**Background**

A coast and wildfire patrol service watches large areas from sites with no runway. It needs a battery-electric fixed-wing surveillance drone that takes off and lands vertically, cruises on its wing and carries a stabilised camera. Two people bring it in a van and rig it beside the vehicle. The service needs 40 aircraft a year.

**Goals**

- Nominal span 3.2 m; 22 kg ready to fly, without payload.
- Up to 2.5 kg of payload at the camera station.
- Two hours of cruise at 20 m/s on 650 W, besides the vertical take-off and landing.
- Vertical thrust of at least 1.4 times the fully loaded weight.
- Structure and controls good for 30 m/s.
- Landings at a sink rate of 1.2 m/s, fully loaded and with lift already cut. The payload mount must then take 580 N downward.
- At least 120 mm of clear height under the camera when standing.

**Constraints**

- It flies on two of the service's battery packs, in series for 44.4 V. Each is 72 mm wide, 248 to 252 mm long and 108 mm high, weighs 4 kg and holds 22.2 V, 40 Ah.
- The camera unit has a 104 mm flange with four M3 holes on a 94 mm circle. It hangs below the body and must see past it.
- No transport piece may be longer than 1.7 m. Wings and tailplanes go on by hand; any other transport joint may need one hex key.
- It is stored and flown with its structure between −20 and 60 °C.
- A person beside the aircraft must be able to inhibit every motor without opening it.
- The maker is a small light-fabrication shop. It has no laminating, and it can't print plastic pieces longer than 0.5 m.

The designer's answer:

**What the flight asks**

The brief allows 24.5 kg loaded. I estimate about 25.4 kg empty and 27.9 kg loaded, so I size for the heavier figure: 274 N.

The wing has a 396 mm chord out to the booms and 330 mm at the tip, which gives 1.2 m². At 20 m/s the lift coefficient is 2 × 274 / (1.225 × 20² × 1.2) = 0.93. A wing of this section stalls near 1.25, or at about 17 m/s.

**Separate propellers for lift and cruise**

Tilting the lift rotors forward would save a motor. But a 26-inch rotor that hovers efficiently has about 216 mm of pitch. To match 20 m/s it would have to turn at 5,560 rpm, and a 120 rpm/V motor on 44.4 V stops at 5,330. So four fixed rotors lift, and a propeller with 330 mm of pitch pulls.

A propeller behind the tail would keep the nose clear. It would also move 0.81 kg of motor and propeller back by 1.76 m, and the balance by 56 mm. I put it in the nose.

Loaded hover takes 68 N a rotor. Each motor gives 110 N and 3.8 N m at its 50 A limit. The rear ones take 71 N and need about 3.8 × 71 / 110 = 2.5 N m. That is all of their 2.5 N m rating, so their heating in hover has to be calculated. The motors drive directly on their own ball bearings. The cruise motor is limited to 57 A, or 2.5 kW.

**Where the booms go**

The booms lie 654 mm from the centreline. Seen from above, the lift discs then pass the nose propeller's disc by 654 − 330 − 292 = 32 mm.

Each boom is a 28 × 1.2 mm tube of 7075. The front rotor stands 430 mm ahead of its clamp, so full thrust bends the tube with 47 N m, or 73 MPa. Beside the slot for the leads it is about 1.6 times that. Milled 6061 boxes grip the boom's ends, carry the motors and hold the speed controllers.

**A wing without laminating**

A printed skin would need at least three lengths for each 1.4 m panel. I form the skins from polycarbonate instead, 0.8 mm thick on the wing, 1.2 on the fuselage and 1.0 on the tail cone.

So thin a skin wrinkles unless it is held. Out to the ailerons' outer ends, plywood webs and spar caps keep the upper skin's flat bays between them to about 31 mm, which puts buckling at 60 °C near 3.6 × 2,100 × (0.8 / 31)² = 5.0 MPa. I estimate 3.8 MPa of compression there.

A 34 mm aluminium spar tube carries the bending. A 32 × 1.5 mm joiner of 7075, 1,400 mm long, slides into both spar tubes and reaches past the booms. With both rotors of a side at full thrust, it sees 220 N × 576 mm = 127 N m, or 121 MPa. Tripled at a screw hole, that is 363 MPa against a yield near 500. At 30 m/s a gust can triple the wing's lift; I still have to work out that bending.

**Joints that allow for heat**

Printed nylon grows by about 109 millionths per kelvin, several times as much as plywood. Over the 207 mm between the two wing joiners, 40 K makes 0.9 mm. So the main joiner alone locates the wing. The rear one passes an oval sleeve with 1 mm of float each way and sets only the incidence.

The ailerons follow the same rule in part. Two hinges beside the horn locate each one, and the outer two slide 1 mm each way. But the locating pair is 136 mm apart, where 40 K makes 0.6 mm against 0.2 mm of play. On every surface, one of that pair must slide too.

Knurled screws lock wings and tailplanes by hand. Four M4 screws hold the tail cone.

**An undercarriage that is all spring**

Two hoops of 18 × 0.8 mm 42CrMo4 tube, tempered to 45 HRC, carry the aircraft. Clamped along the belly, they would bend only beyond the clamps. Instead each hoop rocks on two shoulder screws 424 mm apart, and its middle bows as well.

I estimate 68 N/mm for all four legs. A leg then takes (274 + √(274² + 68,000 × 27.9 × 1.2²)) / 4 = 487 N. At the pivot, 221 mm away along the hoop, that makes 108 N m of bending. With the twist it is about 660 MPa, against a yield near 1,300. Welded bushes spread the screws' load round the thin wall.

Each pivot lies in a fork milled from 6061, which may reach 47 MPa locally against a yield near 270. Printed nylon would be almost at its strength there, and at 60 °C it loses a third or more of that. The metal adds about 0.2 kg.

**Camera and batteries**

The camera plate floats on four silicone balls. After 2 mm it meets four rubber rings, each of which takes at most 145 N of the 580 N.

The packs stand mostly ahead of the wing, between a plywood stop and a removable aluminium angle whose foam pad takes up their length tolerance. I estimate the balance point at 637 mm from the datum. The rotors' middle is at 625, so the rear pair carries 51%, or 52% with the full payload.

**Control surfaces and camera axes**

Every surface has a 2 N m servo. If the full air pressure at 30 m/s (551 Pa) acted on the whole surface, the hinge moments would be as follows.

| Surface | Needed, N m | Servo gives, N m |
|---|---|---|
| Aileron | 0.8 | 2 × 31/20 = 3.1 |
| Elevator | 0.4 | 2 × 26/20 = 2.6 |
| Rudder | 0.6 | 2 × 15/12 = 2.5 |

The camera unit is bought with its own pan and tilt motors, of 0.3 and 0.2 N m.

**Making 40 a year**

- Skins are formed over one set of tools, and nearly all are routed. They part at the seam, and strips bonded behind most of it join the halves.
- Frames, ribs and webs are laser-cut plywood that slots together, so they locate each other.
- Bands, pylons and control surfaces are nylon printed from powder. An aileron is just under 500 mm long, which leaves no margin, so it is bonded from two lengths.
- Straight tubes are sawn, and drilled where screws enter. Only the rear and tailplane joiners are ground, because no clamp takes up their play.

Motors, propellers, controllers, servos, autopilot, radio and hinges are bought.

**Leads, assembly and service**

Both packs feed one power board under the rear hatch. The lift motors' leads run through the wing's nose to a plug in each boom's pylon, then inside the boom. Plugs in the wing, tail and tailplane joints mate as the joint closes.

The stop switch is high on the port side of the tail cone. In the belly, a hand would have to reach in among the lift rotors. Here it comes from behind, and the switch lies √(618² + 430²) − 330 = 423 mm from the nearest lift disc. Three poles of the tail plug carry its leads.

The plywood chassis is built on the bench and laid in the port shell, and the starboard shell closes it. Undercarriage, power board, camera and cruise motor follow. Spring-latched hatches open over batteries and electronics. Each servo comes out through its own lid.

**Check against the brief**

| Target | Verdict |
|---|---|
| Span 3.2 m | Met: 2 × 1,600 mm |
| 22 kg ready to fly | Missed: about 25.4 kg. Sheet skins with webs and metal tubes are the price of not laminating. Will the service accept the extra 3.4 kg, or should we work out what shells laminated elsewhere would save and cost? |
| 2.5 kg payload | Mount sized for it; to be tested |
| Two hours at 20 m/s on 650 W | To be tested. Cruise takes 1,300 of 1,776 Wh, but the extra mass makes 650 W doubtful; the drag at 27.9 kg must be worked out first |
| Thrust 1.4 times weight | Met on motor ratings at 44.4 V: 440 / 274 = 1.6. Not shown for landing: check on the packs' discharge curve that they still give the 4,480 rpm for 1.4 |
| 30 m/s | Servos meet it; wing and tail to be load-tested, once the bending in a gust is worked out |
| Landing at 1.2 m/s | To be tested, once the tube's bend is settled. The milled forks have ample strength at 60 °C: 47 MPa against about 270 |
| 580 N on the payload mount | To be tested |
| 120 mm under the camera | Met: 162 mm unloaded, about 158 standing |
| Battery packs, camera flange and view | Met: 2 × 72 mm of packs in a 152 mm bay, and posts on a 94 mm circle; with the camera level, both lenses lie below the keel |
| Pieces up to 1.7 m | Met: the longest is a wing, 1.46 m, with its rotor blades turned along the span |
| Rigging by hand, one hex key | Met: only the tail cone's M4 screws need the key |
| −20 to 60 °C | Fits allow for the range except at the locating hinges, and the undercarriage's forks are aluminium; the rest to be tested |
| Motor inhibit from outside | Met: the switch is on the tail cone, within reach from behind and 423 mm from the nearest lift disc |
| 40 a year, no laminating, prints up to 0.5 m | Methods met: the longest print is 464 mm. The shop's hours for 40 are yet to be counted |

Besides the locating hinges, two weak spots remain. The undercarriage's tube may reach 1,190 MPa where its bend flattens, within a tenth of its yield, so it needs a thicker wall before release. And the nose propeller clears the ground by only about 22 mm when standing, so an angle sensor parks it level for take-off and landing; if that fails, a landing can break a blade. This hazard stays open until longer legs or a smaller propeller rule it out.

**Mass still open**

The release also waits for the service's answer on mass. The model that follows has no laminated shells.

design.py (build123d, millimetres) builds the pieces and their assembly, and ends with product, the parts list, where each made piece names the folder of its shop programs. Its other words: bodies: what moves as one, the first standing still; joins: how the copies of a body hold; joints: a tree, each at 0 in the pose drawn; stops: copies that meet at the end of a range; loops: pins that close a linkage; springs: their two ends; cables: drawn only; order: each copy with the way it comes from, and how far; show: about six seconds of the product at work; yearly: how many are made in a year; spec: the ratings, loads, sizes and flows of such a product; drives: what moves each axis; tools: tool points with their payload; balances: it walks, flies, swims or balances. Part 1 of 5:

FILE: design.py
"""Quadplane: four lift rotors on two booms, a nose propeller, five control surfaces and a camera ball."""
import functools
import math
from bisect import bisect
from dataclasses import dataclass

from build123d import *


# ---- Materials and gaps
HULL_WALL, CONE_WALL, SKIN = 1.2, 1.0, 0.8
PLY, THICK_PLY = 3, 6
GLUE, PARTING = 0.1, 0.08  # a bond line, dressed to fit; each formed half stands back from the parting for its share of one
SLIDE = 0.4  # play of a drawn tube in a sleeve or a printed bore, on the diameter
SKIRT = 3  # the forming tools run this far past the parting
STRIP_T, STRIP_W, NOSE_LAP = 0.9, 24, 10  # a strip is bonded behind each seam and lines its two edges up

# ---- Fuselage. Rows: station, half width, keel, crown, fullness above and below
HULL = [(85, 46, 272, 364, 2.0, 2.0), (140, 74, 256, 388, 2.3, 2.1), (260, 106, 232, 422, 2.5, 2.5), (400, 122, 217, 445, 2.5, 3.0),
        (570, 127, 214, 455, 2.5, 3.2), (740, 125, 215, 454, 2.5, 3.2), (900, 117, 223, 446, 2.5, 3.0), (1090, 100, 238, 428, 2.4, 2.6),
        (1240, 84, 251, 413, 2.3, 2.4), (1415, 66, 263, 395, 2.2, 2.2), (1600, 49, 282, 378, 2.1, 2.1), (1790, 30, 304, 362, 2.0, 2.0),
        (1835, 19, 312, 346, 2.0, 2.0), (1852, 7, 320, 335, 2.0, 2.0)]
STATIONS = [92, 108, 128, 152, 180, 215, 260, 310, *range(370, 1800, 60), 1815, 1832, 1843]
HULL_DRAFT = 0.025  # crown and keel lean from the seam
NOSE_Y, RING_Y0, RING_Y1, TAIL_Y = 85, 1405, 1425, 1852
BODY_Y, CONE_Y = (NOSE_Y - 6, RING_Y0 + 8), (RING_Y1 - 8, TAIL_Y - CONE_WALL)  # as formed, before the ends are trimmed
THRUST_Z, RING_Z = 318, 329
STUB_X, ROOT_X, TAIL_STUB_X, TAIL_ROOT_X = 156, 186, 54, 68
# Stub rows: x, further forward, further aft, thicker a side
STUB = [(162, 0, -1, 0), (142, 2, 5, 1.2), (122, 6, 30, 2.6), (100, 11, 80, 4), (74, 14, 140, 5.5)]
TAIL_STUB = [(60, 0, -2, 0), (48, 1, -1, 0.7), (30, 4, 0, 1.8), (12, 8, 1, 3), (1, 10, 1.5, 3.6)]
STUB_BLEND, FIN_BLEND = 8, 6
STUB_TRAIL = 1.2  # the stubs' trailing edges are thicker and round
VENTS, VENT = [(955, 400), (1095, 391), (1060, 358)], (11, 4)
RING_SPIGOT, RING_WALL, RING_WEB, RING_KEY, RING_PLAY = 14, 3.5, 3, (8, 24), 0.35

# ---- Hatches: half of each outline in plan, with its corner radii
FRONT_HATCH = [(76, 189, 20), (101, 296, 200), (112, 472, 14)]
REAR_HATCH = [(64, 548, 14), (76, 900, 400), (70, 1097, 14)]
SEAM, HATCH_RISE = 0.6, 0.15
LEDGE, LEDGE_T, RIM_LAP, RIM_JOINT = (6, 4), 1.2, 6, 822  # a rim under each opening, with a ledge along its sides and its ends
GASKET_T, GASKET_GAP = 3, 2.1
RIM_STEP = (369, 4)  # height and slope of the step in the front rim
LATCH_W, LATCH_L, LATCH_TRAVEL = 38, 56, 11
BOLT_D, BOLT_L, BOLT_DROP, BOLT_TAIL, BARREL_D, STRIKE_D = 6, 37, 11, 8, 6.5, 6.8
BOLT_NOSE, HATCH_LIFT = (3.4, 3), 0.03  # the bolt's cone draws the hatch down; barrel, strike and tongue's slot have their play on the unloaded side
KNOB_D, KNOB_L, KNOB_THREAD = 6, 21, 5
SPRING_D, SPRING_WIRE, SPRING_FITTED, SPRING_FREE = 5.5, 0.5, 20, 25
TONGUE_W, TONGUE_T, TONGUE_DROP = 30, 3, 9
# A ladder of two stringers and four ribs under the long rear hatch holds its sides on the gasket. Rows: station, depth
STRINGER_X, STRINGER = 54, [(564, 19), (635, 18), (720, 36), (930, 36), (1078, 18)]
HATCH_RIB_Y, HATCH_RIB_DEPTH = (564, 735, 905, 1075), 18
# Two arches under the front hatch hold its sides on the gasket against the suction of the air. Rows: station, half width, height of the feet
HATCH_ARCHES, HATCH_ARCH_DEPTH = [(260, 84, 380), (385, 98, 393)], 14

# ---- Frames and trays
FIREWALL_Y, BATTERY_FRAME_Y, HATCH_FRAME_Y, BOW_Y, GEAR_FRAME_Y, REAR_FRAME_Y, CONE_FRAME_Y = 183, 300, 472, 542, 892, 1097, 1556
BAY_X, KEEL_Z, FLOOR_Z, DECK_Z = 76, 262, 268, 321
FLOOR_Y, DECK_Y, STOP_Y, LONGERON_Y = (262, 559), (564, 995), 550, 288
FLOOR_TABS, DECK_TABS, TAB = (318, 398, 498, 538), (584, 680, 790, 860, 950), 24
BATTERY, BATTERY_GAP = (72, 250, 108), 1
STRAP_Y, STRAP_W, STRAP_T = (350, 446), 25, 1.5
FRONT_STOP, FRONT_STOP_HOLE = (130, 30, 20, 2), 22  # an angle ahead of the packs: length, foot, upright, wall
STOP_PAD, STOP_GAP = (120, 8, 16), 5.5  # foam on the angle presses packs of 248 to 252 against the rear stop
INLET_AT, INLET, INLET_EARS, INLET_POLES = (35, 402), (38, 16), 48, 18  # a socket for each pack in the hatch frame, in the open above the packs
CAMERA_Y, CAMERA_Z, CAMERA_R, CAMERA_W, BELLY_D = 712, 196, 34, 48, 116  # its lenses hang below the keel and the undercarriage's tubes
CAMERA_PCD, CAMERA_POST, CAMERA_FLANGE = 94, 50, (104, 3)  # its screws are driven from below, through the belly's opening
CAMERA_POSTS = [(x * CAMERA_PCD / 2, CAMERA_Y + y * CAMERA_PCD / 2) for x, y in ((1, 0), (-1, 0), (0, 1), (0, -1))]
DAMPER_D, DAMPER_H, DAMPER_NECK, DAMPER_HEAD, TRAY_T = 12, 10, 6, (8.5, 1.5), 2  # hollow silicone balls that button into deck and tray
DAMPER_BORES = (3.5, 5)  # radius of the hollow in the payload's and in the autopilot's
# In a hard landing the payload's plate meets a rubber ring on each of four posts, which also keep it captive. Rings: diameter, height
SNUBBERS, SNUBBER_POST, SNUBBER_HOLE, SNUBBER_RING, REBOUND_RING = [(x, CAMERA_Y + y) for x in (60, -60) for y in (-22, 22)], (7, 18), 12, (18, 8), (16, 4)
LARGE_WASHER, RING_GRIP = (4.3, 16, 1.2), 0.2
PILOT_Y, DECK_SLOT_Y, RADIO_Y, GNSS_Y = 823, 888, 946, (945, 1050)
PAYLOAD_DAMPERS = [(x, CAMERA_Y + y) for x in (38, -38) for y in (-40, 40)]
PILOT_DAMPERS = [(x, PILOT_Y + y) for x in (32, -32) for y in (-40, 40)]
BOARD, BOARD_R, BOARD_Y, BOARD_HOLES, BOARD_POST = (128, 126, 2), 4, 698, (116, 114), 25
TERMINAL, TERMINAL_HOLE = (12, 8), 8  # a tapped block for the lug of each main lead, soldered into a plated hole
LUG, LUG_BARREL, SPRING_WASHER = (12, 30, 2), (7.5, 5.5, 11), (6.4, 12, 1.5)  # a tube lug for 16 mm2 and M6
BOARD_POSTS = [(x * BOARD_HOLES[0] / 2, BOARD_Y + y * BOARD_HOLES[1] / 2) for x in (1, -1) for y in (-1, 1)]
BOARD_PLUGS = {"plus": (9, -52), "minus": (-9, -52), "cruise": (-27, -55), "port front": (44, -55), "port rear": (53, -41), "starboard front": (-44, -55), "starboard rear": (-53, -41),
               "port wing": (41, 54), "tail": (41, 42), "signals": (0, 57), "starboard wing": (-41, 54), "radio": (-53, 43), "camera": (-43, 43), "supply A": (-20, 47), "supply B": (2, 47), "throttle": (20, 47)}
SHELF_POST, SHELF_POSTS = 50, [(x, y) for x in (38, -38) for y in (912, 984)]
UNIT_PITCH = 40  # two M3 holes under each controller, receiver and radio
SWITCH_Y, SWITCH_TURN, SWITCH_D, SWITCH_FLANGE = 1630, 50, 12, 18  # on the tail cone, where a hand reaches it from behind, clear of the lift rotors
TRAY_Z = DECK_Z + PLY + DAMPER_H
SHELF_Z = DECK_Z + PLY + SHELF_POST
CAMERA_TOP = TRAY_Z - CAMERA_POST

GEAR_D, GEAR_WALL, GEAR_R, GEAR_HRC = 18, 0.8, 45, 45
GEAR_X, GEAR_Y, GEAR_Z, GEAR_HALF = 92, 650, 218, 295
GEAR_BEND, GEAR_SPLAY = 60, 29
# A milled fork near each end of a hoop takes the splayed legs' twist into a beam across the belly. Each row: station, height of the flange over the tube
SADDLES, SADDLE_W, SADDLE_L, SADDLE_DROP = [(-212, 10), (212, 15)], 36, 40, 12
SADDLE_CHAMFER, SADDLE_LEAD = 10, 1
FLANGE_W, FLANGE_PITCH, FLANGE_GRIP = 14, 22, 20
# The hoop rocks on one level, greased bolt in each fork, so that its middle bows away from the belly and the whole tube is the spring. The holes lie on its neutral axis
CROSS_BOLT, CROSS_HEAD, CROSS_SOCKET, CROSS_THREAD, CROSS_NECK = (6, 40), (10, 4.5), (3, 2.4), (5, 9.5), (3.9, 2.4)  # a shoulder screw, ISO 7379
CROSS_WASHER, CROSS_PLAY = (5.3, 10, 1), 0.3  # the nut draws its washer onto the bolt's shoulder and doesn't pinch the fork
# A bush is welded through the tube, to spread each bolt's load round the thin wall; the fork leaves room for its bead
CROSS_BUSH, CROSS_BUSH_PLAY, CROSS_BEAD, CROSS_HOLE = (9, 1.5), 0.1, 1.2, 6.2
GEAR_ROCK, GEAR_ROCK_R = 6, 100  # beyond each bolt the groove rises by this angle, over a crown of this radius
BEAM_T, BEAM_PAD, BEAM_WAY = 14, 40, 80
LEG = (GEAR_Z - GEAR_D / 2) / math.sin(math.radians(GEAR_BEND)) / math.cos(math.radians(GEAR_SPLAY))

TRAIL_T = 2.2
TIP_DRAFT, TIP_BEVEL = 3, 2.5
MAIN_AT, REAR_AT, PLUG_AT, TAIL_TUBE_AT, TAIL_PIN_AT, TAIL_PLUG_AT = (102, 13.3), (309, 9.2), (38, 7), (1684, 0), (1756, 0), (1642, 0)
MAIN_JOINER, REAR_JOINER, TAIL_JOINER, TAIL_PIN_D = (32, 1.5), (16, 1), (12, 1.5), 4
MAIN_SLEEVE, REAR_SLEEVE, TAIL_SLEEVE = (34, 0.8), (18, 1), (14, 1)
TUBE_FIT, PIN_FIT = 0.06, 0.04  # the rear and tailplane joiners are ground this far under their reamed sleeves, and the incidence pin under its slot
TUBE_LEAD, SLEEVE_LEAD, PIN_NOSE = 0.6, 0.5, (2, 2)  # lead-ins
PIN_BUSH, PIN_SLOT = (12, 8, 8), 7  # the bush is slotted along the chord, so that the pin sets the incidence and nothing else
MAIN_HALF, REAR_HALF, TAIL_HALF, TAIL_PIN_HALF = 700, 195, 240, 65
SLEEVE_X, SPAR_END, TAIL_SLEEVE_X, TAIL_SLEEVE_END = 178, 1390, 66, 254
# The nylon root band grows more with heat than the fuselage's plywood. So the wing's rear sleeve, in the plane of the band's web, is oval along the chord and sets only the incidence
REAR_FLOAT, REAR_SLEEVE_L = 2, 8
LOCK_X, TAIL_LOCK_X, LOCK_HEAD, LOCK_L, LOCK_HOLE = 170, 61, (8, 9.5), 13, 4.5
CENTRE_X, CENTRE_HOLE, CENTRE_BOSS = 40, 4.2, (24, 6.5)  # a screw under the rear hatch pins each joiner before the wings go on
REAR_LOCK_HOLE = 6  # the main joiner sets the wing's place along span and chord
# The main joiner keeps its play for sliding, which also takes up the spacing of the two tubes. Three M5 screws then clamp it to the floor of its bores:
# the dog point of each enters a hole, and the cone behind it bears in the hole's countersink
CLAMP_D, CLAMP_PITCH, CLAMP_L, CLAMP_DOG, CLAMP_HOLE, CLAMP_SINK, CLAMP_RING = 5, 0.8, 15, 3, 3.2, 4, (4, 2)
LOCK_RING, LOCK_RING_GAP = (3, 2), 1.5  # an O-ring, captive in the run-out groove and squeezed a quarter, locks each screw
BAND_GAP, BAND_WALL, BAND_SPIGOT = 0.5, 2.4, 8
WING_PLUG_D, TAIL_PLUG_D, SERVO_PLUG_D = 26, 16, 12
PLUG_FLOAT = 0.8  # the contacts of the wing, tail and tailplane plugs float this far, more than their joints stray or shift
PLUG_GRIP = 0.04  # the nose of a flat plug is this tight in its socket
WEB_Y, WEB_RAIL, WEB_POST, WEB_PITCH = (75, 130, 162, 195, 227, 260, 292, 326, 358), 3, 4, 52
CAP_BRIDGE, RIB_HOLE_W, LEAD_WAY_X = 2, 18, (225, 280)
RIB_HOLES = (48, *((a + b) // 2 for a, b in zip(WEB_Y[1:5], WEB_Y[2:6])))
PITOT_AT, PITOT_D, PITOT_BED = (1000, 205), 8, 0.4  # a bed of adhesive under its foot takes up the forming tolerance
BOND_HOLES, BOND_HOLE_D = (250, 264), 3

BOOM_X, BOOM_Z, BOOM_D, BOOM_WALL = 654, 373.5, 28, 1.2
ROTOR_Y = (50, 1200)
BOOM_SLOT, BOOM_SLOT_Y, KEY_HOLE = (12, 56), 562, 3.3  # cable way
SPOUT_PLAY, SPOUT_WALL, SPOUT_Z = 0.3, 1.2, (10.5, 17)  # the pylon's spout lines the slot and keys the boom
PYLON_W, PYLON_Y, PYLON_TOP, PYLON_NOTCH = 46, (478, 925), 395, 310
CAP_L, CAP_H, CAP_Y, CAP_HOLES, CLAMP_GAP = 40, 16.5, (500, 903), (37, 26), 0.5
NUT_BAR, NUT_BAR_Z = (PYLON_W, 10, 4), 15  # the clamp screws draw on steel bars above the boom, so that the nylon is only pressed
BOOM_PLUG, BOOM_SOCKET, ESC_PLUG, LEAD_PLUG = (40, 8.4), (46, 14, 22), (16, 8), (7.6, 4.4)
MOUNT, MOUNT_DROP, MOUNT_R, MOUNT_WALL, MOUNT_ROOF, POCKET_R, COVER_T = (62, 70, 30), 17.5, 6, 2.5, 3, 14, 1.5
NECK_D, NECK_END, NECK_STOP, NECK_WAY = 34, 80, 37, 18
LUG_W, LUG_DROP, LUG_R, SLIT, PINCH_Y, PINCH_Z, KEY_Y = 16, 24, 6.5, 3, (53, 71), -19.5, 60
COVER_HOLES, LAMP_Z, LAMP_D, PHASE_AT, PHASE_D = (53.5, 61.5), 4, 5, (0, 23), 10
MOTOR_D, MOTOR_H, MOTOR_PCD, HUB_PCD, HUB_D, HUB_T, HUB_PLATE_T = 68, 35, 30, 20, 40, 7, 2
ESC = (36, 52, 16)
# Blades: radius, chord, thickness, middle of the chord ahead of the axis
LIFT_BLADE = [(12, 28, 6, 0), (40, 34, 6, -1), (70, 48, 5.5, -5), (105, 55, 5, -7), (160, 49, 4, -5), (230, 36, 3, -2), (295, 22, 2, 0), (330, 11, 1.2, 0)]
CRUISE_BLADE = [(8, 22, 12, 0), (35, 26, 11, 0), (70, 40, 8, -4), (115, 53, 6, -7), (170, 47, 4.5, -5), (230, 33, 3, -2), (275, 19, 2, 0), (292, 9, 1.2, 0)]
LIFT_PITCH, CRUISE_PITCH = 216, 330
CRUISE_D, CRUISE_L, CRUISE_PCD, CRUISE_DRIVER, CRUISE_HUB, CRUISE_SHAFT = 63, 60, 44, 14, (28, 14), (8, 28)
CRUISE_PLATE, CRUISE_POST, CRUISE_SQUARE = (86, 3), 30, 54
FIREWALL_SLEEVE = (4.2, 8)  # a sleeve through the plywood, between two large washers, takes each screw's preload
CRUISE_Y = FIREWALL_Y - LARGE_WASHER[2] - CRUISE_POST - CRUISE_PLATE[1]
CRUISE_BORE, ANGLE_SENSOR, SENSOR_PITCH, SENSOR_MAGNET = 18, (38, 20, 3.5), 30, (6, 2.5)  # it reads a magnet on the shaft's end, to park the propeller level
DRIVE_PINS, DRIVE_PIN = [(0, 9.5), (0, -9.5)], (3, 4)  # they clock the propeller to the magnet

# ---- Hinges, servos and pushrods
HINGE_R, HINGE_W, HINGE_REACH, HINGE_BAR, HINGE_GAP, HINGE_BEVEL = 2.2, 3.6, 16, 11, 1.2, 28
# A nylon surface grows more with heat than its panel. The two hinges next to the horn locate it; in the others a wider jaw lets the tongue slide this far each way
HINGE_FLOAT, HINGE_CHEEK, JAW_L, JAW_R = 1, 0.9, 8, 1.5
JAW_W = HINGE_W + 2 * HINGE_FLOAT
SURFACE_WALL, SURFACE_NOSE = 1.0, 1.4
FRAME_X, FRAME_Y, FRAME_Z, FRAME_RIM, FRAME_R, LID_T = (-52, 18), (-23, 41), (-9.5, 7.5), 1.2, 3, 1.5
LID_HOLES = [(x, y) for x in (FRAME_X[0] + 5, FRAME_X[1] - 5) for y in (FRAME_Y[0] + 5, FRAME_Y[1] - 5)]
SERVO_X, SERVO_Y, SERVO_T, SERVO_LUGS, LEAD_Y = (-42.5, -10.5), (-9, 27), 15, [(-26, -13), (-26, 31)], -6
BALL_W, EYE_R, LINK_L, ARM_T, BLADE_T, HORN_W = 6, 4.5, 20, 3, 3.5, 24
LEAD_SLOT = (3.6, 56)
FORK_WAY, ROD_WAY = ((-15, 11), 9), (8, 34)  # the notch for the rudder's forked horn and its link, beside the horn's plate on the port face

# ---- How the longest printed pieces lie in the powder bed
BAND_NEST, PYLON_NEST, STRIP_NEST = Rot(55, 0, 0), Rot(48, 0, 0), Rot(0, 0, 45)
AILERON_JOINT, AILERON_SPIGOT = 206, (10, 36)  # an aileron is longer than the bed and is bonded from two lengths
LOW, HIGH = (Align.CENTER, Align.CENTER, Align.MIN), (Align.CENTER, Align.CENTER, Align.MAX)


# ======== Outer forms

def spline(points):
    return Edge.make_spline(points, parameters=list(range(len(points))))


def lines(*corners):
    return [Edge.make_line(a, b) for a, b in zip(corners, corners[1:])]


def block(xs, ys, zs):
    """A box between the limits given."""
    return Solid.make_box(*(abs(b - a) for a, b in (xs, ys, zs)), Plane((min(xs), min(ys), min(zs))))


def patch(xs, ys, radius=0):
    """A rectangle between the limits given."""
    with BuildSketch(mode=Mode.PRIVATE) as sketch:
        with Locations((sum(xs) / 2, sum(ys) / 2)):
            size = abs(xs[1] - xs[0]), abs(ys[1] - ys[0])
            RectangleRounded(*size, radius) if radius else Rectangle(*size)
    return sketch.sketch


@dataclass(frozen=True)
class Panel:
    """A flying surface in its own frame: X span, Y chord, Z up from the chord plane. NACA four-digit sections; it tapers from the root, or from the kink."""
    root: float
    tip: float
    lead: tuple
    trail: tuple
    thick: float
    camber: float
    corner: float
    rake: float = 0
    kink: float = 0

    def edges(self, x):
        f = max(x - self.kink, 0) / (self.tip - self.kink) if self.kink else (x - self.root) / (self.tip - self.root)
        return [a + f * (b - a) for a, b in (self.lead, self.trail)]

    def point(self, x, u, inset=0.0):
        """u runs from the lower trailing edge (-1) round the nose (0) to the upper one (1)."""
        y0, y1 = self.edges(x)

        def on(u):
            s, way = u * u, math.copysign(1, u)
            half = 5 * self.thick * (0.2969 * abs(u) - 0.126 * s - 0.3516 * s**2 + 0.2843 * s**3 - 0.1036 * s**4)
            mean = self.camber * ((0.8 * s - s * s) / 0.16 if s < 0.4 else (0.2 + 0.8 * s - s * s) / 0.36)
            return Vector(x, y0 + s * (y1 - y0), (mean + way * half) * (y1 - y0) + way * s * TRAIL_T / 2)
        along = (on(u + 1e-4) - on(u - 1e-4)).normalized()
        return on(u) + Vector(0, along.Z, -along.Y) * inset

    def height(self, x, y, side, inset=0.0):
        y0, y1 = self.edges(x)
        return self.point(x, side * math.sqrt((y - y0) / (y1 - y0))).Z - side * inset

    def section(self, x, inset=0.0):
        points = [self.point(x, k / 14, inset) for k in range(-14, 15)]
        return Wire([spline(points), *lines(points[-1], points[0])])

    def profile(self, x, inset=0.0):
        """The section laid flat: chord along X, height along Y."""
        return Plane.YZ.offset(x).to_local_coords(Face(self.section(x, inset)))

    def core(self, x, inset, y0, y1):
        """The part of the profile between two chord stations, under a thicker wall."""
        top, bottom = ([Vector(y, self.height(x, y, side, inset)) for y in (y0 + (y1 - y0) * (k / 10)**1.5 for k in range(11))] for side in (1, -1))
        return Face(Wire([spline(bottom), *lines(bottom[-1], top[-1]), spline(top[::-1]), *lines(top[0], bottom[0])]))

    def half_section(self, x, side, inset):
        points = [self.point(x, side * k / 14, inset) for k in range(15)]
        floor = -side * SKIRT * bool(inset)
        points[0] = Vector(x, points[0].Y - 0.1 * bool(inset), floor)
        points[-1] += Vector(0, -inset - 0.1, 0) if inset else Vector(0, -0.8, 0.1 * side)
        edge = [Vector(x, points[-1].Y + 0.15, floor)] if inset else [points[-1] + Vector(0, 0.7, -0.8 * side), Vector(x, points[-1].Y + 0.7, 0)]
        return Wire([spline(points), *lines(points[-1], *edge, points[0])])

    @functools.cache
    def half(self, side, x0, x1, inset=0.0):
        """What lies on one side of the chord plane; with inset, the room under the skin. The tip is cut flat, with a round front corner and a bevelled edge."""
        past = 20 * bool(inset)
        stations = [x0 - past, *[self.kink] * (x0 - past < self.kink < x1), x1 + (past if x1 < self.tip else 30)]
        blank = Solid.make_loft([self.half_section(x, side, inset) for x in stations], True)
        if x1 < self.tip:
            return blank
        (a, b), x = self.edges(self.tip), self.tip
        with BuildSketch(Plane.XY.offset(-side * 5), mode=Mode.PRIVATE) as plan:
            Polygon((x0 - 60, self.edges(x0 - 60)[0] - 4), (x + 0.3, a - 4), (x + 0.3 - self.rake * (b - a + 64), b + 60), (x0 - 60, b + 160), align=None)
            fillet(plan.vertices().sort_by_distance((x, a, 0))[0], self.corner)
            arc = plan.edges().filter_by(GeomType.CIRCLE)[0]
            if inset:
                offset(amount=-inset, kind=Kind.INTERSECTION)
        face = plan.sketch.face() if side > 0 else -plan.sketch.face()
        return (blank & Solid.extrude_taper(face, (0, 0, side * 50), TIP_DRAFT)).cut(self.bevel(arc, side, inset)).solid()

    def bevel(self, arc, side, inset):
        """What is taken off the edge between a face and the tip."""
        rim = [(p, (p - arc.arc_center).normalized()) for p in sorted((arc @ (k / 6) for k in range(7)), key=lambda p: p.Y)]
        (last, out), up, wires = rim[-1], Vector(0, 0, side), []
        rim += [(last + Vector(-self.rake, 1) * (self.edges(self.tip)[1] + 6 - last.Y) * k / 12, out) for k in range(1, 13)]
        for p, out in rim:
            high = 0
            for _ in range(4):
                q = p - out * (TIP_BEVEL + (high + 5) * math.tan(math.radians(TIP_DRAFT)))
                y0, y1 = self.edges(q.X)
                high = side * self.height(q.X, min(max(q.Y, y0 + 6), y1), side)
            start = Vector(q.X, q.Y, side * high) - (out + up) * inset * 0.7
            wires.append(Wire.make_polygon([start - (out - up) * 3, start + (out - up) * 6, start + out * 6 + up * 3]))
        return Solid.make_loft(wires, True)


WING = Panel(ROOT_X, 1600, (0, 0), (396, 330), 0.125, 0.04, 90, kink=BOOM_X + PYLON_W / 2)
TAILPLANE = Panel(TAIL_ROOT_X, 477, (1592, 1664), (1843, 1843), 0.11, 0, 35)
FIN = Panel(400, 760, (1462, 1636), (1808, 1877), 0.09, 0, 50, rake=0.085)
WING_AT = Location((0, 511, 400), (-4.5, 0, 0))
TAILPLANE_AT = Location((0, 0, 327))
FIN_AT = Location(Plane((0, 0, 0), (0, 0, 1), (-1, 0, 0)))
INNER_SKIN, OUTER_SKIN = (ROOT_X + GLUE, BOOM_X - PYLON_W / 2 - GLUE), (BOOM_X + PYLON_W / 2 + GLUE, WING.tip)


@dataclass(frozen=True)
class Control:
    """A control surface, hinged in the upper face of its panel. Its frame: X along the hinge from the inner end, Y aft."""
    panel: Panel
    at: Location
    span: tuple
    line: tuple
    hinges: tuple  # those that locate it
    horn: float  # along the hinge to the pushrod
    plug: tuple  # the horn's root, behind the hinge
    lever: float
    arm: float
    reach: float  # from the hinge to the servo's shaft
    lid: int  # the face that the servo's lid lies in
    throw: float
    skew: float = 0
    back: float = 0  # the horn's ball lies this far behind the hinge
    floating: tuple = ()  # the hinges with end float

    @functools.cached_property
    def frame(self):
        ends = [Vector(x, y) for x, y in zip(self.span, self.line)]
        a, b = [p + Vector(0, 0, self.panel.height(p.X, p.Y, 1, HINGE_R)) for p in (ends[0] + (ends[1] - ends[0]) * f for f in (0.15, 0.85))]
        way = (b - a).normalized()
        return Location(Plane(a - (b - a) * 0.15 / 0.7, way, Vector(0, 0, 1) - way * way.Z))

    @functools.cached_property
    def length(self):
        return math.dist(*zip(self.span, self.line))

    def skin(self, x, y, side, inset=0.0):
        """Height of the panel's face in the hinge's frame."""
        p = (self.frame * Pos(x, y, 0)).position
        return (self.frame.inverse() * Pos(p.X, p.Y, self.panel.height(p.X, p.Y, side, inset))).position.Z

    def slope(self, x, y0, y1, side):
        return math.degrees(math.atan2(self.skin(x, y1, side) - self.skin(x, y0, side), y1 - y0))

    def leaves_at(self, stations):
        return [Location((x, 0, 0), (self.slope(x, -HINGE_REACH, HINGE_REACH, 1), 0, 0)) for x in stations]

    @functools.cached_property
    def leaves(self):
        return self.leaves_at(self.hinges + self.floating)

    @functools.cached_property
    def bay(self):
        """The servo's frame: X along its shaft, from the plane of the pushrod; the lid toward -Z."""
        x, ends = self.horn + sum(FRAME_X) / 2, sorted(-self.reach - self.lid * y for y in FRAME_Y)
        tilt, middle = self.slope(x, *ends, self.lid), sum(ends) / 2
        z = self.skin(x, middle, self.lid, -FRAME_Z[0]) - math.tan(math.radians(tilt)) * (middle + self.reach)
        return Location((self.horn, -self.reach, z), (tilt + 90 * (self.lid + 1), 0, 0))

    @functools.cached_property
    def pins(self):
        """The two ends of the pushrod, each with Y toward the other."""
        a, b = self.bay.position - Vector(0, 0, self.arm), Vector(self.horn, self.back, -self.lever)
        tilt = math.degrees(math.atan2(b.Z - a.Z, b.Y - a.Y))
        return Location(a, (tilt, 0, 0)), Location(b, (tilt + 180, 0, 0))

    @property
    def rod(self):
        return self.reach + math.ceil(self.back) - 24

    def outline(self, inset=0.0, front=-HINGE_GAP, back=150):
        return [(inset + self.skew * front, front), (self.length - inset + self.skew * front, front), (self.length - inset + self.skew * back, back), (inset + self.skew * back, back)]


AILERON = Control(WING, WING_AT, (880, 1382), (286, 286), (172, 308), 242, (26, 50), 31, 20, 85, -1, 20, floating=(40, 445))
ELEVATOR = Control(TAILPLANE, TAILPLANE_AT, (TAIL_ROOT_X - 0.5, 402), (1778, 1778), (150, 305), 66, (14, 34), 26, 20, 62, -1, 25)
RUDDER = Control(FIN, FIN_AT, (384, 690), (1719, 1775), (33, 146), 99, (11, 35), 15, 12, 120, 1, 25, 0.085, 3.5, floating=(270,))  # its pushrod runs inside the fin to a ball in the bevelled gap


def between(rows, y):
    """The values of a table at any station, on curves that never overshoot its rows."""
    k = min(max(bisect([r[0] for r in rows], y) - 1, 0), len(rows) - 2)

    def rate(i, j):
        return (rows[i + 1][j] - rows[i][j]) / (rows[i + 1][0] - rows[i][0])

    def slope(i, j):
        if i in (0, len(rows) - 1):
            return 1.3 * rate(min(i, len(rows) - 2), j)
        p, q = rate(i - 1, j), rate(i, j)
        return 2 * p * q / (p + q) if p * q > 0 else 0
    h = rows[k + 1][0] - rows[k][0]
    t = (y - rows[k][0]) / h
    return [(1 + 2 * t) * (1 - t)**2 * rows[k][j] + t * (1 - t)**2 * h * slope(k, j) + t * t * (3 - 2 * t) * rows[k + 1][j] + t * t * (t - 1) * h * slope(k + 1, j) for j in range(1, len(rows[0]))]


@functools.cache
def hull_row(y):
    """Half width, keel, crown and fullness."""
    return between(HULL, y)


def hull_point(y, turn, inset=0.0):
    """A point of the skin; turn runs over the port side from the crown (0) to the keel (180)."""
    def on(y, turn):
        w, z0, z1, above, below = hull_row(y)
        s, c = math.sin(math.radians(turn)), math.cos(math.radians(turn))
        n = above if c > 0 else below
        r = (abs(s)**n + abs(c)**n)**(-1 / n)
        return Vector(w * r * s, y, (z0 + z1) / 2 + ((z1 - z0) / 2 - HULL_DRAFT * w * r * abs(s)) * r * c)
    if not inset:
        return on(y, turn)
    normal = (on(y, turn + 0.01) - on(y, turn - 0.01)).cross(on(y + 0.01, turn) - on(y - 0.01, turn)).normalized()
    return on(y, turn) - Vector(normal.X, 0, normal.Z) * (inset / (1 - normal.Y**2))


def hull_height(x, y, side, inset=0.0):
    """Height of the skin over (side 1) or under (-1) a place in plan."""
    near, far = 90 - 90 * side, 90
    for _ in range(20):
        middle = (near + far) / 2
        near, far = (middle, far) if hull_point(y, middle, inset).X < abs(x) else (near, middle)
    return hull_point(y, near, inset).Z


def hull_section(y, inset=0.0, turns=(0, 180)):
    points = [hull_point(y, turns[0] + (turns[1] - turns[0]) * k / 16, inset) for k in range(17)]
    if inset and turns == (0, 180):
        lean = [Vector(-SKIRT, 0, way * 0.1) for way in (1, -1)]
        return Wire([spline(points), *lines(points[-1], points[-1] + lean[1], points[0] + lean[0], points[0])])
    return Wire([spline(points), *lines(points[-1], points[0])])


def hull_ring(y, inset=0.0):
    """The whole section, both sides."""
    return Wire([spline([hull_point(y, way * 180 * k / 16, inset) for k in range(17)]) for way in (1, -1)])


def hull_profile(y, inset):
    """The section laid flat: X across, Y up."""
    return Plane.XZ.offset(-y).to_local_coords(Face(hull_ring(y, inset)))


@functools.cache
def hull(y0, y1, inset=0.0, turns=(0, 180)):
    """The port half between two stations, or the part of the body between two turns."""
    return Solid.make_loft([hull_section(y, inset, turns) for y in (y0, *(y for y in STATIONS if y0 + 5 < y < y1 - 5), y1)])


def crown(outline, inset):
    """The top of the fuselage round a hatch."""
    return hull(outline[0][1] - 35, outline[-1][1] + 45, inset - HATCH_RISE, (-85, 85))


def root_foil(panel, x, forward, aft, thicker):
    """A panel's root section, grown to fair into the body; it is open at the trailing edge."""
    y0, y1 = panel.edges(panel.root)
    points = []
    for k in range(-14, 15):
        p = panel.point(panel.root, k / 14, -thicker)
        blunt = max((p.Y - y0) / (y1 - y0), 0)**4
        points.append(Vector(x, p.Y - forward * max(1 - (p.Y - y0) / 100, 0)**2 + aft * blunt, p.Z + math.copysign(STUB_TRAIL, k) * blunt))
    return spline(points)


def stub(panel, at, rows, inset=0.0):
    wires = []
    for k, (x, forward, aft, thicker) in enumerate(rows):
        a, b = rows[max(k - 1, 0)], rows[min(k + 1, len(rows) - 1)]
        swept = inset * (math.hypot(1, (b[2] - a[2]) / (b[0] - a[0])) - 1)
        foil = root_foil(panel, x, forward, aft - swept, thicker - inset)
        gap = 0.55 * (foil @ 1 - foil @ 0).length
        wires.append(at * Wire([foil, Edge.make_bezier(foil @ 1, foil @ 1 + (foil % 1) * gap, foil @ 0 - (foil % 0) * gap, foil @ 0)]))
    return Solid.make_loft(wires)


@functools.cache
def fuselage_form(inset):
    """The port half with its wing stub blended in."""
    with BuildPart() as form:
        add(hull(*BODY_Y, inset))
        add(stub(WING, WING_AT, STUB, inset))
        fillet(form.edges(Select.NEW), STUB_BLEND + inset)
    return form.part


def cone_form(end, fin_root, inset):
    """The port half of the tail cone with its fin blended in."""
    with BuildPart() as form:
        add(hull(CONE_Y[0], end, inset))
        add(FIN_AT * FIN.half(-1, fin_root, FIN.tip, inset))
        fillet(form.edges(Select.NEW).sort_by(SortBy.LENGTH)[-1], FIN_BLEND + inset)
    return form.part


@functools.cache
def cone_room():
    return cone_form(CONE_Y[1], 365, CONE_WALL) + stub(TAILPLANE, TAILPLANE_AT, TAIL_STUB, CONE_WALL)


# ======== Placing

HERE, DOWN = Location(), Rot(180, 0, 0)


def level(places, z, turn=HERE):
    return [Pos(x, y, z) * turn for x, y in places]


def other_side(at, flip="X"):
    """The mirrored place, for a piece that is symmetric along its own axis flip, or that is mirrored along it."""
    plane = Plane(at)
    origin, x, z = (Vector(-v.X, v.Y, v.Z) for v in (plane.origin, plane.x_dir, plane.z_dir))
    return Location(Plane(origin, -x if flip == "X" else x, -z if flip == "Z" else z))


def sides(at, flip="X"):
    return [at, other_side(at, flip)]


def facing(point, way):
    return Location(Plane(point, z_dir=way))


def mirrored(part):
    with BuildPart() as other:
        add(part)
        mirror(about=Plane.YZ, mode=Mode.REPLACE)
    return other.part


def nested(part, nest):
    with BuildPart() as laid:
        with Locations(nest):
            add(part)
    return laid.part


def bolt_circle(d):
    return [(x * d / 8**0.5, y * d / 8**0.5) for x in (1, -1) for y in (1, -1)]


def corners(size):
    return [(x * size[0] / 2, y * size[1] / 2) for x in (1, -1) for y in (1, -1)]


def in_wing(y, z):
    p = (WING_AT * Pos(0, y, z)).position
    return p.Y, p.Z


def drill(places, d, depth=200, both=True):
    """Holes along Z of each place, in the piece being built; without both, blind toward -Z."""
    with Locations(*places):
        Cylinder(d / 2, depth, align=Align.CENTER if both else HIGH, mode=Mode.SUBTRACT)


def punch(places, d):
    """Round holes in the sketch being drawn."""
    with Locations(*places):
        Circle(d / 2, mode=Mode.SUBTRACT)


def plate(sketch, t):
    """A flat piece, cut from sheet; its middle lies at z = 0."""
    with BuildPart() as part:
        extrude(sketch, t / 2, both=True)
    return part.part


def tube(size, length):
    with BuildPart() as part:
        with BuildSketch(Plane.YZ):
            Circle(size[0] / 2)
            Circle(size[0] / 2 - size[1], mode=Mode.SUBTRACT)
        extrude(amount=length / 2, both=True)
    return part.part


# ======== Fuselage

def hatch_plan(outline, grow=0.0):
    """The opening of a hatch, seen from above."""
    with BuildSketch(mode=Mode.PRIVATE) as plan:
        Polygon(*[(x, y) for x, y, _ in outline], *[(-x, y) for x, y, _ in outline[::-1]], align=None)
        for x, y, radius in outline:
            fillet([plan.vertices().sort_by_distance((way * x, y, 0))[0] for way in (1, -1)], radius)
        if grow:
            offset(amount=grow)
    return plan.sketch


GEAR_AT = Location((GEAR_X, GEAR_Y, GEAR_Z), (0, -GEAR_SPLAY, 0))  # the port hoop's plane, with Z toward the belly
UPRIGHT = Rot(0, GEAR_SPLAY, 0)  # from that plane back to the vertical
CROSS_BOLT_Y = [y for y, _ in SADDLES]
FLANGE_SCREWS = [Pos(-(SADDLE_W + FLANGE_W) / 2, y + way * FLANGE_PITCH / 2, z) for y, z in SADDLES for way in (-1, 1)]
GEAR_SCREWS_AT = [GEAR_AT * at for at in FLANGE_SCREWS]
GEAR_HOLE_D = 5


def on_hull(y, turn):
    """A place on the port skin, with Z outward."""
    return facing(hull_point(y, turn), (hull_point(y, turn + 1) - hull_point(y, turn - 1)).cross(hull_point(y + 1, turn) - hull_point(y - 1, turn)))


def vent_plan():
    """Three small slots in each side, behind the wing, seen from the side."""
    with BuildSketch(Plane.YZ, mode=Mode.PRIVATE) as side:
        with Locations(*VENTS):
            SlotOverall(*VENT)
    return side.sketch


SWITCH_AT = on_hull(SWITCH_Y, SWITCH_TURN)


@functools.cache
def fuselage_half():
    with BuildPart() as shell:
        add(fuselage_form(0))
        add(block((PARTING, STUB_X), (NOSE_Y, RING_Y0), (0, 600)), mode=Mode.INTERSECT)
        add(fuselage_form(HULL_WALL), mode=Mode.SUBTRACT)
        for outline in (FRONT_HATCH, REAR_HATCH):
            extrude(Pos(0, 0, RING_Z) * hatch_plan(outline), 200, dir=(0, 0, 1), mode=Mode.SUBTRACT)
        drill([(0, CAMERA_Y, FLOOR_Z)], BELLY_D, both=False)
        drill(GEAR_SCREWS_AT, GEAR_HOLE_D, 2 * FLANGE_GRIP)
        extrude(vent_plan(), STUB_X, dir=(1, 0, 0), mode=Mode.SUBTRACT)
    return shell.part


def make_port_fuselage_shell():
    return fuselage_half()


def make_starboard_fuselage_shell():
    return mirrored(fuselage_half())


@dataclass(frozen=True)
class Latch:
    """A hatch's spring bolt and the tongue at its other end; way is the direction in which the bolt shoots."""
    outline: tuple
    knob: float
    way: int
    strike: float
    hook: float

    @property
    def z(self):
        return round(hull_row(self.knob)[2]) - BOLT_DROP

    @property
    def strike_z(self):
        return self.z - (STRIKE_D - BOLT_D) / 2 + HATCH_LIFT

    @property
    def tongue_z(self):
        return round(hull_row(self.hook)[2]) - TONGUE_DROP

    @property
    def plate(self):
        return sorted((self.knob + self.way * 11, self.knob + self.way * (11 - LATCH_L)))

    @property
    def bolt_at(self):
        return Location(Plane((0, self.knob - self.way * BOLT_TAIL, self.z), (0, 0, 1), (0, self.way, 0)))


FRONT_LATCH = Latch(tuple(FRONT_HATCH), HATCH_FRAME_Y - 23, 1, HATCH_FRAME_Y, FIREWALL_Y + THICK_PLY)
REAR_LATCH = Latch(tuple(REAR_HATCH), BOW_Y + THICK_PLY + 23, -1, BOW_Y + THICK_PLY, REAR_FRAME_Y)
LATCHES = (FRONT_LATCH, REAR_LATCH)


def latch_window(latch):
    return patch((-LATCH_W / 2 - GLUE, LATCH_W / 2 + GLUE), (latch.plate[0] - GLUE, latch.plate[1] + GLUE), 2 + GLUE)


def crown_layer(outline, plan, top, bottom):
    """What lies over a plan, between two depths under a hatch's face."""
    with BuildPart() as layer:
        add(crown(outline, top))
        extrude(plan, 600, dir=(0, 0, 1), mode=Mode.INTERSECT)
        add(crown(outline, bottom) + block((-130, 130), (0, 1200), (0, RING_Z + 22)), mode=Mode.SUBTRACT)
    return layer.part


def hatch(latch):
    with BuildPart() as cover:
        add(crown_layer(latch.outline, hatch_plan(latch.outline, -SEAM), 0, HULL_WALL))
        extrude(latch_window(latch), 600, dir=(0, 0, 1), mode=Mode.SUBTRACT)
    return cover.part


def make_front_hatch():
    return hatch(FRONT_LATCH)


def make_rear_hatch():
    return hatch(REAR_LATCH)

LEDGE_DEPTH = HULL_WALL + GASKET_GAP


def ledge_plan(outline):
    """The clear opening inside a rim."""
    return hatch_plan([(x - LEDGE[0], y + way * LEDGE[1], radius) for (x, y, radius), way in zip(outline, (1, 0, -1))])


def rim_layer(outline, half, ys):
    """Bonded under the shell and between two frames; its sunk ledge carries gasket and hatch."""
    return crown_layer(outline, patch((-half, half), (ys[0] + GLUE, ys[1] - GLUE)) - ledge_plan(outline), HULL_WALL + HATCH_RISE + GLUE, LEDGE_DEPTH + LEDGE_T)


def make_front_hatch_rim():
    """Its sides are steep, so step and lap end on sloping planes."""
    ys = FRONT_HATCH[0][1], FRONT_HATCH[-1][1]
    step = Plane(Location((0, ys[0], RIM_STEP[0]), (RIM_STEP[1], 0, 0)))
    rebate = crown_layer(FRONT_HATCH, patch((-STUB_X, STUB_X), ys), 0, LEDGE_DEPTH).split(step)
    with BuildPart() as rim:
        add(rim_layer(FRONT_HATCH, STUB_X, ys))
        split(bisect_by=step.offset(-RIM_LAP))
        add(rebate, mode=Mode.SUBTRACT)
    return rim.part


def rear_hatch_rim(ys):
    """It lies on the longerons, in two lengths that fit the powder bed."""
    with BuildPart() as rim:
        add(rim_layer(REAR_HATCH, BAY_X + RIM_LAP, ys))
        add(crown_layer(REAR_HATCH, hatch_plan(REAR_HATCH, 0.3), 0, LEDGE_DEPTH), mode=Mode.SUBTRACT)
    return rim.part


def make_middle_hatch_rim():
    return rear_hatch_rim((REAR_HATCH[0][1], RIM_JOINT + GLUE / 2))


def make_rear_hatch_rim():
    return rear_hatch_rim((RIM_JOINT - GLUE / 2, REAR_HATCH[-1][1]))


def hatch_gasket(outline):
    """Soft foam tape on the ledge, which the hatch squeezes by 30%."""
    return crown_layer(outline, hatch_plan(outline, -SEAM) - ledge_plan(outline), LEDGE_DEPTH - GASKET_T, LEDGE_DEPTH)


def make_front_hatch_gasket():
    return hatch_gasket(FRONT_HATCH)


def make_rear_hatch_gasket():
    return hatch_gasket(REAR_HATCH)


def latch_body(latch):
    """A flush plate, with a flange bonded under the hatch and the barrel of the bolt below it."""
    nose, back = latch.strike - latch.way * (LEDGE[1] + 0.5), latch.knob - latch.way * (LATCH_L - 6)
    face = extrude(patch((-LATCH_W / 2, LATCH_W / 2), latch.plate, 2), 600, dir=(0, 0, 1)) & crown(latch.outline, -0.2)
    flange = block((-LATCH_W / 2 - 5, LATCH_W / 2 + 5), (back, nose), (0, 600)) & crown(latch.outline, HULL_WALL + GLUE)
    underside = crown(latch.outline, HULL_WALL + 2.1) + block((-130, 130), (0, 1200), (0, RING_Z + 22))
    barrel = block((-6, 6), (back + latch.way, nose - latch.way * 0.2), (latch.z - 5.5, 600)) & crown(latch.outline, HULL_WALL + 1)
    with BuildPart() as body:
        add([face, flange])
        add(underside, mode=Mode.SUBTRACT)
        add(barrel)
        with Locations(latch.bolt_at * Pos((BARREL_D - BOLT_D) / 2 - HATCH_LIFT, 0, -SPRING_FITTED)):
            Cylinder(BARREL_D / 2, 80, align=LOW, mode=Mode.SUBTRACT)
        with BuildSketch(Plane.XY.offset(latch.z)):
            with Locations((0, latch.knob - latch.way * LATCH_TRAVEL / 2)):
                SlotCenterToCenter(LATCH_TRAVEL - 0.6, KNOB_D + 0.6, rotation=90)
        extrude(amount=30, mode=Mode.SUBTRACT)
    return body.part


def make_front_latch_body():
    return latch_body(FRONT_LATCH)


def make_rear_latch_body():
    return latch_body(REAR_LATCH)


def hatch_tongue(latch):
    root = (latch.hook + latch.way * (LEDGE[1] + 0.5), latch.hook + latch.way * (LEDGE[1] + 15 - GLUE))
    with BuildPart() as tongue:
        add(block((-TONGUE_W / 2, TONGUE_W / 2), root, (latch.tongue_z - TONGUE_T, 600)) & crown(latch.outline, HULL_WALL + GLUE))
        add(block((-TONGUE_W / 2 + 3, TONGUE_W / 2 - 3), (latch.hook - latch.way * 5, root[0]), (latch.tongue_z - TONGUE_T, latch.tongue_z)))
        chamfer(tongue.faces().sort_by(Axis.Y)[0 if latch.way > 0 else -1].edges().filter_by(Axis.X), 0.8)
    return tongue.part


def make_front_hatch_tongue():
    return hatch_tongue(FRONT_LATCH)


def make_rear_hatch_tongue():
    return hatch_tongue(REAR_LATCH)


def under_hatch(x, y):
    return hull_height(x, y, 1, HULL_WALL - HATCH_RISE + GLUE)


@functools.cache
def make_hatch_stringer():
    (y0, _), (y1, _) = STRINGER[0], STRINGER[-1]
    top = [(y, under_hatch(STRINGER_X + PLY, y)) for y in (y1 + (y0 - y1) * k / 16 for k in range(17))]
    with BuildSketch() as side:
        with BuildLine():
            Polyline(top[-1], *[(y, under_hatch(STRINGER_X + PLY, y) - depth) for y, depth in STRINGER], top[0])
            Spline(*top)
        make_face()
        punch([(y, under_hatch(STRINGER_X + PLY, y) - STRINGER[2][1] / 2) for y in (*range(HATCH_RIB_Y[1] + 22, HATCH_RIB_Y[2] - 15, 26), HATCH_RIB_Y[2] + 22)], 20)
    return plate(side.sketch, PLY)


def hatch_rib(k):
    """Between the stringers. The first is notched round the latch's body, and the last lies against the tongue."""
    y, half = HATCH_RIB_Y[k], STRINGER_X - GLUE
    top = [(x, min(under_hatch(x, s) for s in (y, y + PLY))) for x in (half * n / 6 for n in range(-6, 7))]
    bottom = top[0][1] - HATCH_RIB_DEPTH
    with BuildSketch() as face:
        with BuildLine():
            Polyline(top[-1], (half, bottom), (-half, bottom), top[0])
            Spline(*top)
        make_face()
        if k == 0:
            flange = LATCH_W / 2 + 5 + 3 * GLUE
            add([patch((-flange, flange), (under_hatch(flange, y) - 2.4, 600)), patch((-6 - GLUE, 6 + GLUE), (REAR_LATCH.z - 5.5 - GLUE, 600))], mode=Mode.SUBTRACT)
        else:
            punch([(x, bottom + 12) for x in (-30, -10, 10, 30)], 12)
    return plate(face.sketch, PLY)


def make_first_hatch_rib():
    return hatch_rib(0)


def make_second_hatch_rib():
    return hatch_rib(1)


def make_third_hatch_rib():
    return hatch_rib(2)


def make_fourth_hatch_rib():
    return hatch_rib(3)


def hatch_arch(y, half, feet):
    """Of ABS, which grows with heat much as the hatch does. It ends short of the rim's ledge and passes over the packs and their leads."""
    inset = HULL_WALL - HATCH_RISE + GLUE
    with BuildSketch() as face:
        add(hull_profile(y, inset))
        add(hull_profile(y, inset + HATCH_ARCH_DEPTH), mode=Mode.SUBTRACT)
        add(patch((-half, half), (feet, 600)), mode=Mode.INTERSECT)
    return plate(face.sketch, PLY)


def make_first_hatch_arch():
    return hatch_arch(*HATCH_ARCHES[0])


def make_second_hatch_arch():
    return hatch_arch(*HATCH_ARCHES[1])


@functools.cache
def make_latch_bolt():
    with BuildPart() as bolt:
        Cylinder(BOLT_D / 2, BOLT_L - BOLT_NOSE[1], align=LOW)
        with Locations((0, 0, BOLT_L)):
            Cone(BOLT_D / 2, BOLT_NOSE[0] / 2, BOLT_NOSE[1], align=HIGH)
        drill([facing((0, 0, BOLT_TAIL), (1, 0, 0))], 3, 10)  # M3 for the knob
    return bolt.part


@functools.cache
def make_latch_knob():
    with BuildPart() as knob:
        Cylinder(KNOB_D / 2, KNOB_L, align=LOW)
        chamfer(knob.edges().filter_by(GeomType.CIRCLE).sort_by(Axis.Z)[-1], 0.8)
        stem(3, KNOB_THREAD, 0.5)
    return knob.part


def stem(d, length, pitch):
    """A threaded stem under z = 0, with its run-out groove and lead-in, on the piece being built."""
    core, groove = d / 2 - 0.7 * pitch, 2 * pitch
    with BuildSketch(Plane.XZ) as side:
        Polygon((0, 0), (0, -length), (core, -length), (d / 2, -length + 0.7 * pitch), (d / 2, -groove), (core, -groove), (core, 0), align=None)
    revolve(side.sketch, Axis.Z)


@functools.cache
def make_latch_spring():
    with BuildPart() as spring:
        Cylinder(SPRING_D / 2, SPRING_FITTED, align=LOW)
        drill([(0, 0)], SPRING_D - 2 * SPRING_WIRE)
    return spring.part


@functools.cache
def make_lock_screw():
    with BuildPart() as screw:
        Cylinder(LOCK_HEAD[0] / 2, LOCK_HEAD[1], align=LOW)  # knurled
        chamfer(screw.edges().filter_by(GeomType.CIRCLE).sort_by(Axis.Z)[-1], 0.8)
        stem(4, LOCK_L, 0.7)
    return screw.part


MAIN_JOINER_AT = (MAIN_AT[0], MAIN_AT[1] - SLIDE / 2)  # on the floor of its bores
CLAMP_SEAT = round(WING.height(ROOT_X, MAIN_AT[0], 1, 0.4), 1)
CLAMP_THREAD = round(CLAMP_SEAT + LOCK_RING_GAP - MAIN_JOINER_AT[1] - MAIN_JOINER[0] / 2 - (CLAMP_D - CLAMP_SINK) / 2, 1)
CLAMP_CONE = CLAMP_THREAD + (CLAMP_D - CLAMP_DOG) / 2


@functools.cache
def make_wing_clamp_screw():
    core, groove, dog = CLAMP_D / 2 - 0.7 * CLAMP_PITCH, 2 * CLAMP_PITCH, CLAMP_DOG / 2
    with BuildPart() as screw:
        Cylinder(LOCK_HEAD[0] / 2, LOCK_HEAD[1], align=LOW)  # knurled
        chamfer(screw.edges().filter_by(GeomType.CIRCLE).sort_by(Axis.Z)[-1], 0.8)
        with BuildSketch(Plane.XZ):
            Polygon((0, 0), (0, -CLAMP_L), (dog - 0.7, -CLAMP_L), (dog, 0.7 - CLAMP_L), (dog, -CLAMP_CONE), (CLAMP_D / 2, -CLAMP_THREAD), (CLAMP_D / 2, -groove), (core, -groove), (core, 0), align=None)
        revolve(axis=Axis.Z)
    return screw.part


# ======== Strips behind the seams of fuselage and cone

KEEL, CROWN = 180, 0
KEEL_JOINTS = (NOSE_Y + 7, 430, CAMERA_Y - BELLY_D / 2 - 1, CAMERA_Y + BELLY_D / 2 + 1, REAR_FRAME_Y + THICK_PLY, RING_Y0 - RING_SPIGOT)


def seam_strip(turn, y0, y1):
    sections, count = [], math.ceil((y1 - y0) / 25)
    for y in (y0 + GLUE + (y1 - y0 - 2 * GLUE) * k / count for k in range(count + 1)):
        reach = math.degrees(math.asin(STRIP_W / 2 / hull_row(y)[0]))
        outer, inner = ([hull_point(y, turn + reach * k / 4, inset) for k in range(-4, 5)] for inset in (HULL_WALL + GLUE, HULL_WALL + GLUE + STRIP_T))
        sections.append(Wire([spline(outer), *lines(outer[-1], inner[-1]), spline(inner[::-1]), *lines(inner[0], outer[0])]))
    with BuildPart() as strip:
        add(Solid.make_loft(sections))
    return strip.part


def make_front_keel_strip():
    return seam_strip(KEEL, *KEEL_JOINTS[0:2])


def make_middle_keel_strip():
    return seam_strip(KEEL, *KEEL_JOINTS[1:3])


def make_rear_keel_strip():
    return seam_strip(KEEL, *KEEL_JOINTS[3:5])


def make_tail_keel_strip():
    return seam_strip(KEEL, *KEEL_JOINTS[4:6])


def make_front_crown_strip():
    return seam_strip(CROWN, KEEL_JOINTS[0], FIREWALL_Y)


def make_middle_crown_strip():
    return seam_strip(CROWN, HATCH_FRAME_Y + THICK_PLY, BOW_Y)


def make_tail_crown_strip():
    return seam_strip(CROWN, *KEEL_JOINTS[4:6])


def make_cone_keel_strip():
    with BuildPart() as strip:
        add(block((0, STRIP_W / 2), (RING_Y1 + RING_SPIGOT + GLUE, ELEVATOR.line[0]), (0, THRUST_Z)) & hull(*CONE_Y, CONE_WALL + GLUE))
        add(hull(*CONE_Y, CONE_WALL + GLUE + STRIP_T), mode=Mode.SUBTRACT)
        mirror(about=Plane.YZ)
    return strip.part


def keel_notch(y, t, wall=HULL_WALL):
    """Where the keel strip passes under a frame."""
    return patch((-STRIP_W / 2 - 0.3, STRIP_W / 2 + 0.3), (0, max(hull_height(STRIP_W / 2, s, -1, wall + STRIP_T + 2 * GLUE) for s in (y, y + t))))


# ======== Frames, floor and deck: varnished plywood

def frame_profile(y, t):
    """The inside of the skin at the narrower face of a frame."""
    return hull_profile(min((y, y + t), key=lambda s: hull_row(s)[0]), HULL_WALL + GLUE) - keel_notch(y, t)


def tongue_slot(latch):
    return patch((-TONGUE_W / 2 + 2.7, TONGUE_W / 2 - 2.7), (latch.tongue_z - TONGUE_T - 2.5, latch.tongue_z + HATCH_LIFT))


def make_firewall():
    with BuildSketch() as face:
        add(frame_profile(FIREWALL_Y, THICK_PLY))
        add(tongue_slot(FRONT_LATCH), mode=Mode.SUBTRACT)
        with Locations((0, THRUST_Z)):
            punch(corners((CRUISE_SQUARE, CRUISE_SQUARE)), FIREWALL_SLEEVE[1] + 2 * GLUE)
            punch([(way * UNIT_PITCH / 2, 0) for way in (1, -1)], 3.4)
            punch([(57, 4), (-57, 4)], 40)  # cooling air and motor leads
            punch([(0, 46), (0, -44)], 30)
    return plate(face.sketch, THICK_PLY)


INLETS = [(way * INLET_AT[0], INLET_AT[1]) for way in (1, -1)]
INLET_HOLES = [(way * INLET_EARS / 2, 0) for way in (1, -1)]


def bay_frame(y, t, top, latch=None):
    """A frame that slides over the longerons; its opening reaches up to top."""
    with BuildSketch() as face:
        add(frame_profile(y, t))
        add(patch((-BAY_X - PLY - GLUE, BAY_X + PLY + GLUE), (KEEL_Z - GLUE, top)), mode=Mode.SUBTRACT)
        if latch:
            punch([(0, latch.strike_z)], STRIKE_D)
            with Locations(*INLETS):
                SlotOverall(INLET[0] + 0.4, INLET[1] + 0.4, mode=Mode.SUBTRACT)
                punch(INLET_HOLES, 3.4)
            add([patch((way * xs[0], way * xs[1]), zs, 8) for way in (1, -1) for xs, zs in (((89, 111), (284, 322)), ((89, 111), (332, 374)), ((18, 58), (419, 436)))], mode=Mode.SUBTRACT)
        else:
            add(patch((-150, 150), (DECK_Z + 25, 600)), mode=Mode.SUBTRACT)
        add(patch((-48, 48), (hull_row(y)[1] + 13, KEEL_Z - 7), 6), mode=Mode.SUBTRACT)  # cable way and cooling air
    return plate(face.sketch, t)


def make_battery_frame():
    return bay_frame(BATTERY_FRAME_Y, PLY, 600)


def make_hatch_frame():
    return bay_frame(HATCH_FRAME_Y, THICK_PLY, FLOOR_Z + PLY + BATTERY[2] + 5, FRONT_LATCH)


def make_gear_frame():
    return bay_frame(GEAR_FRAME_Y, PLY, 600)


def make_hatch_bow():
    with BuildSketch() as face:
        add(frame_profile(BOW_Y, THICK_PLY))
        add(patch((-BAY_X + GLUE, BAY_X - GLUE), (REAR_LATCH.z - 24, 600)), mode=Mode.INTERSECT)
        punch([(0, REAR_LATCH.strike_z)], STRIKE_D)
    return plate(face.sketch, THICK_PLY)


def make_rear_frame():
    with BuildSketch() as face:
        add(frame_profile(REAR_FRAME_Y, THICK_PLY))
        with Locations((0, RING_Z)):
            RectangleRounded(160, 146, 62, mode=Mode.SUBTRACT)
        add(tongue_slot(REAR_LATCH), mode=Mode.SUBTRACT)
    return plate(face.sketch, THICK_PLY)


def tab_slots(stations, z):
    for y in stations:
        add(patch((y - TAB / 2 - GLUE, y + TAB / 2 + GLUE), (z - GLUE, z + PLY + GLUE)), mode=Mode.SUBTRACT)


@functools.cache
def make_longeron():
    """Carries floor and deck, hangs on both wing sleeves, and is bonded under the rim of the rear hatch."""
    main, rear, shoulder, end = in_wing(*MAIN_AT), in_wing(*REAR_AT), HATCH_FRAME_Y + THICK_PLY + GLUE, REAR_FRAME_Y - GLUE
    rim = [(y, hull_height(BAY_X + PLY, y, 1, LEDGE_DEPTH + LEDGE_T - HATCH_RISE + GLUE)) for y in (end + (shoulder - end) * k / 16 for k in range(17))]
    with BuildSketch() as side:
        with BuildLine():
            Polyline(rim[-1], (shoulder, DECK_Z + 20), (LONGERON_Y, FLOOR_Z + 30), (LONGERON_Y, KEEL_Z), (DECK_Y[1], KEEL_Z), (end, DECK_Z + 24), rim[0])
            Spline(*rim)
        make_face()
        punch([main], MAIN_SLEEVE[0] + 2 * GLUE)
        punch([rear], REAR_SLEEVE[0] + 2 * GLUE)
        tab_slots(FLOOR_TABS, FLOOR_Z)
        tab_slots(DECK_TABS, DECK_Z)
        add(patch((STOP_Y - GLUE, STOP_Y + PLY + GLUE), (FLOOR_Z + 14 - GLUE, FLOOR_Z + 14 + TAB + GLUE)), mode=Mode.SUBTRACT)
        for ys, zs in (((384, 420), (283, 308)), ((496, 536), (287, 400)), ((568, 604), (278, 309)), ((568, 604), (336, 374)), ((622, 790), (338, 384)), ((622, 780), (275, 309)),
                       ((800, 975), (282, 309)), ((856, 1010), (348, 388)), ((1026, 1074), (346, 380)), ((1004, 1034), (306, 334))):
            add(patch(ys, zs, 12), mode=Mode.SUBTRACT)
    return plate(side.sketch, PLY)


def tabbed(ys, stations):
    add(patch((-BAY_X + GLUE, BAY_X - GLUE), ys))
    for y in stations:
        add(patch((-BAY_X - PLY, BAY_X + PLY), (y - TAB / 2, y + TAB / 2)))


FRONT_STOP_Y = STOP_Y - BATTERY[1] - STOP_GAP
FRONT_STOP_SCREWS = [(way * CAP_HOLES[0] / 2, FRONT_STOP_Y - FRONT_STOP_HOLE) for way in (1, -1)]


def make_battery_floor():
    with BuildSketch() as floor:
        tabbed(FLOOR_Y, FLOOR_TABS)
        with Locations(*[(way * BAY_X, y) for way in (1, -1) for y in STRAP_Y]):
            Rectangle(2 * (BAY_X - BATTERY[0] - BATTERY_GAP / 2) + 0.4, STRAP_W + 2, mode=Mode.SUBTRACT)
        with Locations(*[(x, y) for x in (36, -36) for y in (322, 420, 515)]):
            RectangleRounded(44, 36, 10, mode=Mode.SUBTRACT)
        punch(FRONT_STOP_SCREWS, LOCK_HOLE)
    return plate(floor.sketch, PLY)
